**Product:** hand-held diagonal cutting pliers for wire, cable, small nails and cable ties.

**Who and why**
- Electricians, fitters and home users trim wire ends in cramped boxes and cut hard wire one-handed.
- Yearly volume: 100,000.

**Size and handling**
- Length 180 mm or less, mass 200 g or less.
- Shut, 70 mm or less over the grips, with at least 25 mm between them at the hand point.
- Grips at least 12 mm thick and soft under the palm. They must not turn or slide off.
- Opened and shut with one hand. Stays as left in a pocket.

**Cutting**
- Edge at least 17 mm long; tips open at least 25 mm.
- Shut edges show no gap over 0.05 mm.
- Leaves a stub of 2 mm or less on a flat surface.
- The shut jaws, up to 5 mm behind the tip, enter a slot 15 mm wide and 8 mm high.
- Nothing stands proud at the joint to catch wire.

**Acceptance test (fixed)**
- Wire: 1.6 mm, 1,600 MPa, parting at 1,800 N. It lies 15 mm ahead of the pivot; the hand force acts 95 mm behind it (the hand point).
- The cut may take at most 455 N at the hand and must not dent the edges.
- 455 N leaves no permanent set.
- Life: 20,000 squeezes at 455 N.

**Environment**
- Damp workshops and sites, oily hands. Not for live work; no voltage rating.

**Maker**
- A hand-tool forge with machining, moulding and assembly.
- It can harden a piece only once in house; a second pass goes out.
- No machine takes an assembled pair, so final fitting is bench work.

**Design reasoning**

## What the test wire asks of the joint

The test fixes the lever ratio at 95 / 15 = 6.3, so the wire needs 1,800 / 6.3 = 284 N at the hand. Strength is set by the harder case, 455 N:

- Force at the edge: 455 × 95 / 15 = 2.88 kN.
- Force across the pivot: 2.88 + 0.455 = 3.34 kN.

The wire must lie on the edge 15 mm from the pivot, which keeps the joint small. With a 17.5 mm disc, the length shared by both edges starts 12.6 mm from the pivot, 3.8 mm beyond the disc's rim. A 22 mm disc would move that start to 14.8 mm, and a 1.6 mm wire centred at 15 mm would hang partly off the edge.

## Choosing the layout

| Choice | Option | Result |
|---|---|---|
| Joint | **Two half-thickness discs, lapped** | 5.5 mm each in an 11 mm head; both jaws lie in one plane |
| | One lever passing through a slot in the other | Three layers of about 3.7 mm in the same head, and a slot to close round the inner lever |
| | Two plain levers, stacked | Two 11 mm jaws make 22 mm, and the edges do not face each other |
| Cut | **Edges that butt** | The edges are also the closing stop |
| | Blades that pass | A 0.05 mm gap across the disc parts the tips by 0.05 × 32 / 17.5 = 0.09 mm, and fine strands fold between them |
| Opening | **Fingers, with light joint friction** | Stays as left |
| | Return spring | Springs open in a pocket unless a catch is added |
| Handle | **Slim steel tang in a moulded grip** | 15.6 mm thick under the palm |
| | Steel at full size | 12 × 10 × 100 mm weighs 94 g; two leave 12 g for the head |
| | Tang with a 1.5 mm dipped coat | About 9.3 mm thick at the hand; 12 is asked |

## Edges near one face, and the twist that follows

For a short stub the edges lie near the upper face. They start 5.1 mm above the middle plane and fall 12° toward the tip, roughly along the crowned face. The edge stays about 1 mm or less below that face. Each wedge includes 75°: a 30° outer bevel and a 45° hollow inside, with a 0.2 mm land between. The underside rises at 30° to the tip for reach.

The price is twist. At 15 mm the edge is 4.4 mm above the lap plane, so it is 7.1 mm above the middle of the lower disc. There 2.88 kN makes 20 N·m. The lower jaw's root therefore gets two features:

- A web fills the corner between jaw and disc. Its side is tangent to the disc, and its top lies 0.1 mm under the lap face, clear of the upper jaw.
- An R2 groove, 1 mm deep, replaces the R0.5 corner at the foot of the recess wall and runs out as the notch behind the edge.

The upper jaw's edge is only 1.6 mm from the middle of its own disc and needs neither. Its recess is opened to pass the web.

## Shutting and opening

Each crest is set back 0.03 mm, so the tips touch first. The gap at the root is then 0.06 × (1 − 12.6 / 32) = 0.04 mm, which a firm squeeze closes.

Opening ends when the shoulder behind each jaw meets the other lever's neck. Both faces are radial, so they meet flat, at 58°. The tips are then 2 × 32 × sin 29° = 31 mm apart.

## A rivet that is flush and does not lock the joint

The rivet has three steps:

- **Head**, 10.5 × 2.2 mm, sunk in the lower lever.
- **Journal**, 7.47 mm, in a 7.5 mm bore. It is 3.3 mm long, exactly the thickness of the lower disc above the head.
- **Tail**, 6 mm, spun into an 8 mm countersink in the upper lever.

The journal's shoulder bears on the upper lever and takes most of the setting force, so the lower lever is neither clamped solid nor loose endwise. Shear at the tail is 3,340 / 28.3 mm² = 118 MPa. Bearing pressure is 3,340 / (7.5 × 2.6) = 171 MPa, the bore's chamfer taking 0.7 mm of the length. That chamfer clears an R0.6 fillet under the head, where the tilting levers pull on one side.

## Tang and grip

The tang tapers from 9 × 10.4 mm to 3.6 × 5.7 mm. Bending is worst about 22 mm behind the pivot: 455 N × 73 mm / 86 mm³ = 390 MPa, far below the roughly 1,350 MPa yield of the hardened steel. The tang is straight, so the mould's core pin draws and the grip slides on. Its four-sided section stops the grip turning.

One grip moulding, symmetrical about its middle plane, serves both handles. A hard core locks to the steel; a soft cushion covers the palm side, rises into a thumb guard and flares at the rear.

## Pieces and how they are made

A volume of 100,000 a year carries forging dies and two moulds.

| Piece | Material | Process | What it asks of the shape |
|---|---|---|---|
| Upper and lower lever | 42CrMo4, nickel plated | Drop forged, milled, drilled, oil quenched and tempered to 46 HRC; edges then induction hardened to 56 HRC outside; ground | 5° draft on the tang; R2 where jaw and neck meet the disc; a notch where the edge tools run out |
| Rivet | 23MnB4, nickel plated | Cold headed, head and journal hardened, ground | Steps without undercut; a soft tail |
| Grip core (2) | Rigid PVC | Injection moulded on a tapered pin | Parting in the middle plane; smooth socket, 0.15 mm larger a side than the tang |
| Cushion (2) | TPE that bonds to PVC | Second shot over the core | A recess that keeps its border thick; key holes |

42CrMo4 hardens through the 11 mm head in oil. Bought in are steel, granules, glue and oil; there are no bought components.

## Order of assembly

1. Lay down the lower lever and oil its joint face.
2. Lower the upper lever onto it, holes in line.
3. Push the oiled rivet in from below and spin its tail until the joint drags.
4. Squeeze the tangs 95 mm behind the pivot, on wire too thick to part, laid 15 mm ahead of the pivot: once at 470 N, then at 455 N, which must leave no set. Ease the joint until it just holds its own weight, polish the tail flush, and stone the edges together. This is the bench work.
5. Glue each tang and push its finished two-shot grip on, warm, along the tang.

## Check against the brief

| Target | Verdict |
|---|---|
| Length 180 mm | Met: 161 mm |
| Mass 200 g | Met: about 175 g |
| Span 70 mm | Met: 61 mm |
| 25 mm between grips at the hand point | Met: about 34 mm; it narrows to 12 mm some 42 mm behind the pivot and about 2 mm at the collar |
| Grip 12 mm thick, soft | Met: 15.6 mm, TPE under the palm |
| Grip must not turn or slide off | Turning is blocked by the socket; the glue's hold is to be tested |
| One hand; stays as left | To be tested; depends on the easing |
| Edge 17 mm | Met: 19.4 mm shared by both edges |
| Tips open 25 mm | Met: 31 mm |
| Gap 0.05 mm | Met as drawn: 0.04 mm at the root, 0.045 mm with the journal's play taken up; to be gauged after stoning |
| Stub 2 mm | Met: about 1 mm |
| Slot 15 × 8 mm | Met: 12.7 × 5.9 mm |
| Flush joint | Met: the rivet is 11 mm long, level with both faces of the 11 mm head |
| 455 N for the test wire | Met: 284 N before friction |
| Edges not dented | To be tested at 56 HRC, after the outside pass; the 46 HRC reached in house would dent |
| No set at 455 N | Narrowly missed as riveted; each pair is therefore squeezed at 470 N on the bench, and must then take 455 N without set; the root's margin is still to be worked out |
| 20,000 squeezes at 455 N | Missed by estimate: cracks start at 10,000 to 20,000; the jaw's root and the neck's corner are still to be worked out and tested |
| Damp | To be tested; nickel and oil, no seal |
| Oily hands | Thumb guard and flare help against slipping; the hold, and how the TPE stands oil, are to be tested |
| Not for live work | No voltage rating is claimed; the packaging must say that the grips do not insulate |

The weak spots are local. At 455 N a spot about 0.2 mm wide in the pressed corner of each neck is estimated to yield once, and the rivet's soft tail beds in. The main sections are estimated to stay elastic, the lower jaw's root only barely, so the set should be too small to feel, but the brief allows none. The bench work therefore squeezes each pair once at 470 N, on wire too thick to part, before the joint is eased; a second squeeze at 455 N must then leave no set. The lower jaw's root is estimated at about 1,300 MPa at 455 N, close to yield, and sets the limit for the first squeeze: 1,300 × 470 / 455 = 1,343 MPa. That is within 1% of yield, on an estimate, so it isn't shown that the root itself takes no set; its stress has to be worked out more closely before release. Cracks may start there or in the neck after 10,000 to 20,000 full-force squeezes, so the life asked is missed. Before release it has to be worked out how much thicker that root and how much rounder the neck's corner can become while both still clear the other lever, until tested pairs last the 20,000 squeezes; this may use up some of the 25 g and the 6 mm of tip opening in hand. The model does not have these two changes yet. The last 19 mm or so of each grip has no steel inside.

design.py (build123d, millimetres) builds the pieces and their assembly, and ends with product, the parts list, where each made piece names the folder of its shop programs. Its other words: bodies: what moves as one, the first standing still; joins: how the copies of a body hold; joints: a tree, each at 0 in the pose drawn; holds_by: the pair that keeps a setting, or hand, or load; stops: copies that meet at the end of a range; order: each copy with the way it comes from, and how far; show: about six seconds of the product at work; set: formed after fitting; in_place: wound, tied or threaded where it sits; yearly: how many are made in a year; spec: the ratings, loads, sizes and flows of such a product.

FILE: design.py
"""Diagonal cutting pliers, 160 mm: two forged levers, a flush rivet and two two-shot grips."""

from functools import cache
from itertools import accumulate
from math import acos, atan, cos, degrees, dist, radians, sin, sqrt, tan

from build123d import *


# Head. Every piece has its origin on the pivot, in the middle plane; the jaws close on y = 0.
HEAD_T = 11
DISC_D = 17.5
RECESS_D = DISC_D + 0.8  # the gap round the other disc makes room for LAP_R
CORNER_R = 2  # milled, where jaw and neck meet the disc
LAP_R = 0.5  # at the foot of the recess's wall
JAW_L, JAW_W, BACK_R = 32, 10.5, 18.5
JAW_SHOULDER = 60  # degrees from the edge
# Crown of the jaw: x, height at the edge, and the y and z to which it falls beyond the back
CROWN = [(-1, 8, 14, 7.5), (-12.5, 5.5, 13.5, 2.5), (-20, 4.1, 12.5, -0.5), (-27, 2.7, 10, -1), (-35, 1, 5, -1)]
CHIN_Z, CHIN_ANGLE = -0.3, 30  # the underside rises to the tip, and leaves a blunt rim beside the hollow

# Cutting edge
EDGE_START, EDGE_Z, EDGE_SLOPE = 11.5, 5.1, 12
CREST = 0.2  # the land on which the edges butt
SET_BACK = 0.03  # of each crest from the middle, so that the tips meet first
BEVEL_ANGLE, BEVEL_RUNOUT = 30, 1.5
HOLLOW_ANGLE = 45  # inner flank of the wedge
HOLLOW_SKEW = degrees(atan(sin(radians(EDGE_SLOPE)) / tan(radians(HOLLOW_ANGLE))))  # its end wall is upright, and square to the flank
HOLLOW_R = 1  # between the flank and that wall
NOTCH_DEPTH, NOTCH_R = 0.7, 1.5
EDGE_L = JAW_L - EDGE_START + 2  # bevel and hollow run on past the tip
EDGE = Pos(-EDGE_START, -SET_BACK, EDGE_Z) * Rot(0, -EDGE_SLOPE, 0)

# Root of the lower jaw, which the cut twists: a web ties it to its disc, and a groove rounds the foot of its wall
WEB_ANGLE, WEB_L = degrees(acos(DISC_D / 2 / EDGE_START)), 10  # its edge is a tangent of the disc, through the root of the cutting edge
WEB_DROP = 0.1  # its top lies under the ground lap face, clear of the upper jaw
GROOVE_R, GROOVE_DEPTH, GROOVE_SIDE = 2, 1, 0.1  # its radius, and how far it goes into the floor and into the wall
GROOVE_SWEEP, GROOVE_TURN, GROOVE_TURN_R = 38, 57, 4  # degrees along the wall, and of the turn by which it leaves as this jaw's notch

# Rivet: its tail is fast in the upper lever, and the lower lever turns on its journal, under the wide head.
SINK_D = 8
RIVET_HEAD_D, RIVET_HEAD_H, BORE_D, TAIL_D = 10.5, 2.2, 7.5, 6
HEAD_PLAY, RUN_PLAY = 0.2, 0.03  # round the head and on the journal; there is none along the rivet
RIVET_R, LEAD_IN = 0.2, 0.3  # the rivet's corners, and the chamfer of the tail's hole
UNDER_HEAD_R, SEAT_CHAMFER = 0.6, 0.7  # the fillet under the head, and the bore's chamfer that clears it

# Neck, tang and grip are laid out along the handle, which leaves the pivot at HANDLE_ANGLE.
HANDLE_ANGLE = 18
HANDLE = Rot(0, 0, HANDLE_ANGLE)
NECK_SHOULDER, NECK_REACH = 44, 12.3  # degrees from the handle, and radius of the shoulder's corner
NECK_INNER, NECK_OUTER = [(8, -0.3), (25, -3.5)], (30, 6.5)  # lines of the neck's two walls
NECK_END = 10.8  # from here the neck runs out into the forged tang
FIELD_L, FIELD_W = 140, 30  # clear of tang and grip
MOUTH = 12.3  # front face of the grip
# Tang: x, y of its finger side and of its palm side, thickness; each side tapers about 1 degree
TANG = [(10, -2.2, 9.8, 13), (12, -0.9, 8.1, 10.4), (22, -1.8, 6.6, 8.8), (92, -9.2, -3.2, 6.4), (103, -10.3, -5.3, 6), (110, -11, -7.4, 5.7)]
TANG_WAY = -7  # degrees from the handle: the tang is straight, so that the mould's pin draws and the grip slides on
TANG_EDGE_R, FORGE_DRAFT = 1.2, 5
BOND_LINE = 0.15  # glue between tang and socket

CORE_T, CUSHION_T = 14, 15.6
SEAM = 0.15  # the mould's parting line, along the core's side
SEAT_DEPTH = 1  # recess that keys the cushion
# The grip's rounded side: share of the height, share of the way in to the flat face
ROUNDING = [(0, 0), (0.25, 0.025), (0.5, 0.11), (0.7, 0.25), (0.85, 0.45), (0.95, 0.7), (1, 1)]
# Outlines: x, y on the parting line, then x, y where the rounding reaches the flat face
CORE = [
    (7, 9, 16, 9), (6.5, 5, 16, 5), (7, 1.5, 16, 1), (9, -0.7, 16.5, -0.5),  # nose, cut off at the mouth
    (14, -3.3, 18.5, -2.3), (20, -5.3, 22, -3.7), (27, -6.7, 27, -5), (30, -7.2, 29.5, -5.5),  # collar
    (31.2, -6.9, 30.7, -5.2), (32.5, -6.5, 32, -4.8), (35, -6.6, 35, -4.9),  # step
    (42, -7, 42, -5.3), (57, -8, 57, -6.3), (71, -9, 71, -7.3), (81.5, -10, 81.5, -8.3), (92, -12, 92.5, -10.3),  # finger side
    (102, -15, 103, -13), (112.5, -19.5, 113, -17),
    (120, -23, 118.5, -19.5), (123, -23.7, 120.5, -20), (126.7, -22, 122.5, -19.3), (128.2, -18, 123, -17.7),  # end
    (126, -14.5, 121, -16.7), (118, -9.7, 116, -14), (105, -3.6, 103.5, -8.5), (90, -0.2, 89, -5),  # palm side
    (75, 2, 74.5, -2.5), (60, 4, 60, -1), (45, 6, 45, 0.5), (36, 7.3, 34, 1.5), (32, 10, 29, 5.5),
    (30.7, 14, 27.5, 9.5), (29.8, 16, 27, 11), (28.3, 16.5, 26, 11.7), (25, 15.5, 24, 11.7),  # guard
    (18, 13.5, 20, 11), (11, 11.5, 17, 10.3),
]
CUSHION = [
    (28.5, 14.7, 26.5, 11), (25, 13.6, 25, 11), (22.5, 12, 23.7, 10.3), (21.5, 9, 23, 8.5),  # front
    (21.5, 3, 23, 3.5), (23.3, -1.2, 24.5, 0), (27, -2.8, 27.5, -1.2), (35, -3.5, 35, -2),
    (45, -4, 45, -2.5), (63, -5, 63, -3.5), (78, -6, 78, -4.5), (91, -8, 91.5, -6.5), (101, -11, 101.5, -9.5),  # border
    (110, -14.5, 110.5, -13), (117, -17.5, 117, -16), (122, -19, 120.5, -17), (126.5, -18.3, 122.5, -17),
    (129.3, -16.3, 123.5, -16.7), (130.6, -14.2, 124, -16.2), (129.8, -13, 123.5, -15.7), (126.5, -11.8, 122, -15),  # flare
    (120, -9, 117.5, -13.5), (110, -4, 107.5, -10), (99, 0, 97.5, -6.3), (87, 3, 86, -3.3), (73, 5, 72.5, -1.7),  # palm side
    (57, 6.5, 56.5, -0.5), (45, 7.5, 44, 0.5), (38, 8.5, 35.5, 1.5), (34.8, 10.7, 30.5, 4.5),
    (33, 13.5, 28.5, 8), (31.8, 15, 27.7, 10),  # thumb guard
]
BORDER = 18  # so many of the cushion's points border the core's faces
# Holes by which the cushion keys into the core: x, y, diameter. Those over the socket are left by the props of the mould's pin
KEYS = [(26.5, 10, 3), (56, -1, 2.5), (84, -4, 2.5), (115.5, -13.5, 3.5), (121, -15, 3.5)]
KEY_DRAFT = 2

OPENING = 10
SHUT = -degrees(2 * SET_BACK / JAW_L)  # tip on tip
STOP_FACES = (180 + JAW_SHOULDER, HANDLE_ANGLE + NECK_SHOULDER)  # both shoulders are radial, and meet flat
FULL_OPENING = 180 - JAW_SHOULDER - STOP_FACES[1]
# Three of the recess's horns are cut back, clear of the other lever's corners: angle, and the side on which the horn lies
HORNS = [(STOP_FACES[0], -1), (STOP_FACES[1], -1), (14, 1)]
HORN_ANGLE, HORN_REACH = 8, 11


def polar(radius, angle):
    return radius * cos(radians(angle)), radius * sin(radians(angle))


BACK_CENTRE = (sqrt(BACK_R**2 - (BACK_R - JAW_W + SET_BACK) ** 2) - JAW_L, BACK_R - JAW_W)
NOTCH_CENTRE = (-sqrt((DISC_D / 2 + NOTCH_R) ** 2 - (NOTCH_R - NOTCH_DEPTH) ** 2), NOTCH_R - NOTCH_DEPTH)


def web(radius=DISC_D / 2):
    """The web seen from above: its edge runs from the disc into the jaw. A larger radius gives its room."""
    foot = Vector(polar(radius, 180 - WEB_ANGLE))
    with BuildSketch() as plan:
        Polygon((0, 0), foot, foot + Vector(polar(WEB_L, 270 - WEB_ANGLE)), align=None)
    return plan.sketch


@cache
def outline(disc, crest=-SET_BACK):
    """A lever seen from above: jaw, disc and neck, and a field behind them for the tang. The lower one's notch is left to its groove."""
    shoulder = polar(JAW_W / sin(radians(JAW_SHOULDER)), 180 + JAW_SHOULDER)
    with BuildSketch() as plan:
        with BuildLine():
            jaw = Polyline((-JAW_L, crest), (NOTCH_CENTRE[0], crest), NOTCH_CENTRE, (0, 0), shoulder, (BACK_CENTRE[0], -JAW_W))
            RadiusArc(jaw @ 1, jaw @ 0, BACK_R)
        make_face()
        if disc > 0:
            with Locations(NOTCH_CENTRE):
                Circle(NOTCH_R, mode=Mode.SUBTRACT)
        Circle(DISC_D / 2)
        with Locations(HANDLE):
            field = [(NECK_INNER[1][0], -FIELD_W), (FIELD_L, -FIELD_W), (FIELD_L, FIELD_W), (NECK_OUTER[0], FIELD_W)]
            Polygon((0, 0), *NECK_INNER, *field, NECK_OUTER, polar(NECK_REACH, NECK_SHOULDER), align=None)
        fillet([v for v in plan.vertices() if abs(Vector(v).length - DISC_D / 2) < 1e-4 and abs(v.Y) > NOTCH_R], CORNER_R)
    return plan.sketch


@cache
def recess(disc):
    """The room for the other lever's disc and web, seen from above."""
    with BuildSketch() as plan:
        Circle(RECESS_D / 2)
        for angle, side in HORNS:
            foot, end = Vector(polar(RECESS_D / 2, angle + side * HORN_ANGLE)), Vector(polar(HORN_REACH, angle))
            Polygon(*[(0, 0), foot, end * 2 - foot, polar(HORN_REACH, angle - side * 4 * HORN_ANGLE)][::-side], align=None)
        if disc > 0:
            add(web(RECESS_D / 2).mirror(Plane.XZ))
    return plan.sketch


@cache
def groove_path():
    """The middle of the groove, from the shoulder's horn to beyond the web."""
    with BuildLine() as path:
        wall = CenterArc((0, 0), RECESS_D / 2 + GROOVE_SIDE - GROOVE_R, STOP_FACES[0] - HORN_ANGLE, -GROOVE_SWEEP)
        turn = JernArc(wall @ 1, wall % 1, GROOVE_TURN_R, GROOVE_TURN)
        Line(turn @ 1, turn @ 1 + (turn % 1) * 2 * GROOVE_R)
    return path.wire()


def groove():
    """The room of the groove, with a round end at the shoulder."""
    start = groove_path() @ 0
    with BuildPart() as room:
        with BuildSketch(Plane(start, x_dir=(0, 0, 1), z_dir=groove_path() % 0)) as section:
            with Locations((HEAD_T / 2 - GROOVE_DEPTH, 0)):
                SlotOverall(HEAD_T, 2 * GROOVE_R)
        sweep(path=groove_path())
        half = split(section.sketch, Plane(start, z_dir=start), mode=Mode.PRIVATE)
        revolve(half.faces(), Axis(start, (0, 0, 1)), 180)
    return room.part


def tang_section(x, inner, outer, thick, gap):
    """Across the tang, drafted from the middle plane."""
    w, h = (outer - inner) / 2 + gap, thick / 2 + gap
    top = w - h * tan(radians(FORGE_DRAFT))
    with BuildSketch(Plane.YZ.offset(x)) as section:
        with Locations(((inner + outer) / 2, 0)):
            Polygon((w, 0), (top, h), (-top, h), (-w, 0), (-top, -h), (top, -h), align=None)
        fillet([v for v in section.vertices() if abs(v.Y) > 1], TANG_EDGE_R + gap)
    return section.sketch


@cache
def tang(gap=0):
    """The forged tang with its round end, or the socket that lies a gap away from it."""
    sections = [tang_section(*row, gap) for row in TANG]
    end = sections[-1].face().center()
    with BuildPart() as rod:
        loft(sections, ruled=True)
        half = split(sections[-1], Plane.XZ.offset(-end.Y), mode=Mode.PRIVATE)
        revolve(half.faces(), Axis(end, (0, 0, 1)), 180)
    return rod.part


@cache
def above_crown():
    """The room above the jaw's crowned face."""
    with BuildPart() as room:
        for x, height, y, z in CROWN:
            with BuildSketch(Plane.YZ.offset(x)):
                with BuildLine():
                    crown = Bezier((3, height), (-0.85 * y, height), (-y, z))
                    Polyline(crown @ 1, (-y, HEAD_T), (JAW_W, HEAD_T), (JAW_W, height), crown @ 0)
                make_face()
        loft()
    return room.part


def beside_edge(side, angle, runout=0):
    """The room above the outer bevel (side 1) or under the inner flank (side -1)."""
    with BuildPart() as room:
        with BuildSketch(Plane(EDGE * Plane.YZ.location).offset(runout)):
            flank = [(y, side * (CREST / 2 - y * tan(radians(angle)))) for y in (JAW_W / 2, -JAW_W - 1)]
            Polygon(*flank, (flank[0][0], flank[1][1]), align=None)
        extrude(amount=EDGE_L + runout, dir=-Plane(EDGE).x_dir)
    return room.part


def hollow():
    """The room under the edge, up to an end wall that leaves a thick web before the recess."""
    wall = Plane(EDGE.position, z_dir=polar(1, -HOLLOW_SKEW))
    room = split(beside_edge(-1, HOLLOW_ANGLE, EDGE_START), wall, Keep.BOTTOM)
    return fillet(room.faces().filter_by(wall).edges().sort_by(SortBy.LENGTH)[-1], HOLLOW_R)


def under_chin():
    """The room under the tip of the jaw."""
    return Pos(-JAW_L, 0, CHIN_Z) * Rot(0, CHIN_ANGLE, 0) * Box(JAW_L, JAW_L, HEAD_T, align=(Align.CENTER, Align.CENTER, Align.MAX))


def lever(disc):
    """A lever with its jaw toward -y; disc is 1 if the disc is the upper half of the head, -1 if the lower."""
    with BuildPart() as lap:
        extrude(recess(disc), HEAD_T, dir=(0, 0, -disc))
        fillet(lap.edges().filter_by_position(Axis.Z, 0, 0), LAP_R)
    rooms = [above_crown(), under_chin(), lap.part, beside_edge(1, BEVEL_ANGLE, BEVEL_RUNOUT), hollow()]
    if disc < 0:
        rooms.append(groove())
    with BuildPart() as part:
        extrude(outline(disc), HEAD_T / 2, both=True)
        if disc < 0:
            extrude(Pos(0, 0, -HEAD_T / 2) * web(), HEAD_T / 2 - WEB_DROP, dir=(0, 0, 1))
        head = Pos(NECK_END - JAW_L) * Box(2 * JAW_L, 2 * JAW_L, 2 * HEAD_T, mode=Mode.PRIVATE)
        add(HANDLE * (head + tang()), mode=Mode.INTERSECT)
        for room in rooms:
            add(room, mode=Mode.SUBTRACT)
    return part.part


def make_upper_lever():
    body = lever(1)
    with BuildPart() as part:
        add(body)
        with Locations((0, 0, HEAD_T / 2)):
            CounterSinkHole(TAIL_D / 2, SINK_D / 2, counter_sink_angle=90)
        Cone(TAIL_D / 2 + LEAD_IN, TAIL_D / 2, LEAD_IN, align=(Align.CENTER, Align.CENTER, Align.MIN), mode=Mode.SUBTRACT)
    return part.part


def make_lower_lever():
    body = lever(-1).mirror(Plane.XZ)
    with BuildPart() as part:
        add(body)
        with Locations(Plane.YX.offset(HEAD_T / 2)):
            CounterBoreHole(BORE_D / 2, (RIVET_HEAD_D + HEAD_PLAY) / 2, RIVET_HEAD_H)
        with Locations((0, 0, RIVET_HEAD_H - HEAD_T / 2)):
            Cone(BORE_D / 2 + SEAT_CHAMFER, BORE_D / 2, SEAT_CHAMFER, align=(Align.CENTER, Align.CENTER, Align.MIN), mode=Mode.SUBTRACT)
    return part.part


def make_rivet():
    """As set: the shoulder bears on the upper lever, and the tail fills its countersink."""
    top, seat = HEAD_T / 2, RIVET_HEAD_H - HEAD_T / 2
    head, journal, tail = RIVET_HEAD_D / 2, (BORE_D - RUN_PLAY) / 2, TAIL_D / 2
    with BuildPart() as part:
        with BuildSketch(Plane.XZ) as profile:
            Polygon((0, -top), (head, -top), (head, seat), (journal, seat), (journal, 0), (tail, 0),
                    (tail, top + tail - SINK_D / 2), (SINK_D / 2, top), (0, top), align=None)
            fillet(profile.vertices().sort_by_distance((journal, seat))[0], UNDER_HEAD_R)
            fillet([v for v in profile.vertices() if v.X == head or (v.X, v.Y) == (tail, 0)], RIVET_R)
        revolve(axis=Axis.Z)
    return part.part


def level(rows, points):
    """A flat face inside a smooth outline, which has a point for each row."""
    steps = [0, *accumulate(dist(a[:2], b[:2]) for a, b in zip(rows, rows[1:] + rows[:1]))]
    return Face(Wire(Edge.make_spline(points, periodic=True, parameters=steps)))


def pad(rows, thick):
    """The upper half of a grip's body, which rounds from the parting line up to a flat face."""
    with BuildPart() as part:
        for rise, inset in ROUNDING:
            add(level(rows, [Vector(x + (u - x) * inset, y + (v - y) * inset, rise * thick / 2) for x, y, u, v in rows]))
        loft()
    return part.part


@cache
def core_half():
    """The upper half of the hard core, without its socket."""
    with BuildPart() as part:
        add(pad(CORE, CORE_T))
        seam = [Vector(x, y) + Vector(x - u, y - v).normalized() * SEAM for x, y, u, v in CORE]
        extrude(level(CORE, seam), SEAM, dir=(0, 0, 1))
        split(bisect_by=Plane.YZ.offset(MOUTH))
        with BuildSketch(Plane.XY.offset(CORE_T / 2 - SEAT_DEPTH)):
            with BuildLine():
                border = Spline([row[2:] for row in CUSHION[:BORDER]])
                Polyline(border @ 1, (FIELD_L, 0), (FIELD_L, FIELD_W), border @ 0)
            make_face()
        extrude(amount=2 * SEAT_DEPTH, dir=(0, 0, 1), mode=Mode.SUBTRACT)
        for x, y, d in KEYS:
            with Locations((x, y, CUSHION_T / 4)):
                Cone(d / 2, d / 2 + CUSHION_T / 2 * tan(radians(KEY_DRAFT)), CUSHION_T / 2, mode=Mode.SUBTRACT)
    return part.part


@cache
def cushion_half():
    """The upper half of the cushion's outer shape."""
    return pad(CUSHION, CUSHION_T)


def make_grip_core():
    with BuildPart() as part:
        add(core_half())
        mirror(about=Plane.XY)
        add(tang(BOND_LINE), mode=Mode.SUBTRACT)
    return part.part


def make_cushion():
    with BuildPart() as part:
        add(cushion_half())
        add(core_half(), mode=Mode.SUBTRACT)
        mirror(about=Plane.XY)
        add(tang(BOND_LINE), mode=Mode.SUBTRACT)
    return part.part


PIVOT = Pos(0, 0, CUSHION_T / 2)
UPPER, LOWER = PIVOT * Rot(0, 0, OPENING / 2), PIVOT * Rot(0, 0, -OPENING / 2)
GRIPS = [UPPER * HANDLE, LOWER * Rot(180, 0, 0) * HANDLE]
GRIP_WAY = OPENING / 2 + HANDLE_ANGLE + TANG_WAY

if __name__ == "__main__":
    core, cushion = make_grip_core(), make_cushion()
    assembly = Compound(children=[
        UPPER * make_upper_lever(),  # Upper lever-1
        LOWER * make_lower_lever(),  # Lower lever-1
        PIVOT * make_rivet(),  # Rivet-1
        *[place * core for place in GRIPS],  # Grip core
        *[place * cushion for place in GRIPS],  # Cushion
    ])

product = {
    "name": "Diagonal cutting pliers 160 mm",
    "yearly": 100000,
    "pieces": {
        # The levers are tempered to 46 HRC throughout; their edges are sent out for induction hardening to 56 HRC.
        "Upper lever": {"folder": "upper_lever", "material": "alloy steel 42CrMo4", "finish": "nickel"},
        "Lower lever": {"folder": "lower_lever", "material": "alloy steel 42CrMo4", "finish": "nickel"},
        "Rivet": {"folder": "rivet", "material": "bolt steel 23MnB4", "finish": "nickel", "set": True},
        "Grip core": {"folder": "grip_core", "material": "PVC", "finish": "black plastic"},
        "Cushion": {"folder": "cushion", "material": "TPE", "finish": "#d42a26 plastic"},  # a soft grade that bonds to PVC
    },
    "bodies": {
        "lower": ["Lower lever-1", "Grip core-2", "Cushion-2"],
        "upper": ["Upper lever-1", "Rivet-1", "Grip core-1", "Cushion-1"],
    },
    "joins": [
        ["Rivet-1", "Upper lever-1", "stake"],
        # The grips are glued and pushed on warm, so that they take up the forging's scatter
        ["Grip core-1", "Upper lever-1", "glue"],
        ["Grip core-2", "Lower lever-1", "glue"],
        ["Cushion-1", "Grip core-1", "overmould"],
        ["Cushion-2", "Grip core-2", "overmould"],
    ],
    "joints": [{"name": "open", "type": "hinge", "on": "lower", "moves": "upper", "at": PIVOT.position, "axis": [0, 0, 1],
                "range": [SHUT - OPENING, FULL_OPENING - OPENING], "holds_by": ["Rivet-1", "Lower lever-1"]}],
    "stops": [
        {"joint": "open", "at": SHUT - OPENING, "between": ["Upper lever-1", "Lower lever-1"]},  # edge on edge
        {"joint": "open", "at": FULL_OPENING - OPENING, "between": ["Upper lever-1", "Lower lever-1"]},  # jaw shoulders on neck shoulders
    ],
    "order": [
        {"put": ["Lower lever-1"]},
        {"put": ["Upper lever-1"], "from": [0, 0, 1], "travel": 15},
        # The rivet is oiled and spun until the joint drags. The pair is squeezed at 470 N to take up its first set, and
        # checked at 455 N. It is then eased until it just holds its own weight,
        # the tail is polished flush, and the edges are stoned together until they shut from the tips
        {"put": ["Rivet-1"], "from": [0, 0, -1], "travel": 20},
        # Each cushion is injected onto its core in the second mould
        {"group": "upper grip", "steps": [{"put": ["Grip core-1"]}, {"put": ["Cushion-1"], "in_place": "poured"}]},
        {"put": ["@upper grip"], "from": [*polar(1, GRIP_WAY), 0], "travel": TANG[-1][0]},
        {"group": "lower grip", "steps": [{"put": ["Grip core-2"]}, {"put": ["Cushion-2"], "in_place": "poured"}]},
        {"put": ["@lower grip"], "from": [*polar(1, -GRIP_WAY), 0], "travel": TANG[-1][0]},
    ],
    "show": [
        {"move": {"open": 25}, "seconds": 1.5},
        {"move": {"open": SHUT - OPENING}, "seconds": 1},
        {"move": {"open": 25}, "seconds": 1.2},
        {"move": {"open": SHUT - OPENING}, "seconds": 1},
        {"move": {"open": 0}, "seconds": 1},
    ],

    "spec": {
        "size": [160, None, None],
        "grams": 175,
        "loads": [{"joint": "open", "newtons": 455}],  # the most that parting 1.6 mm medium-hard wire may ask of the hand
    },
}
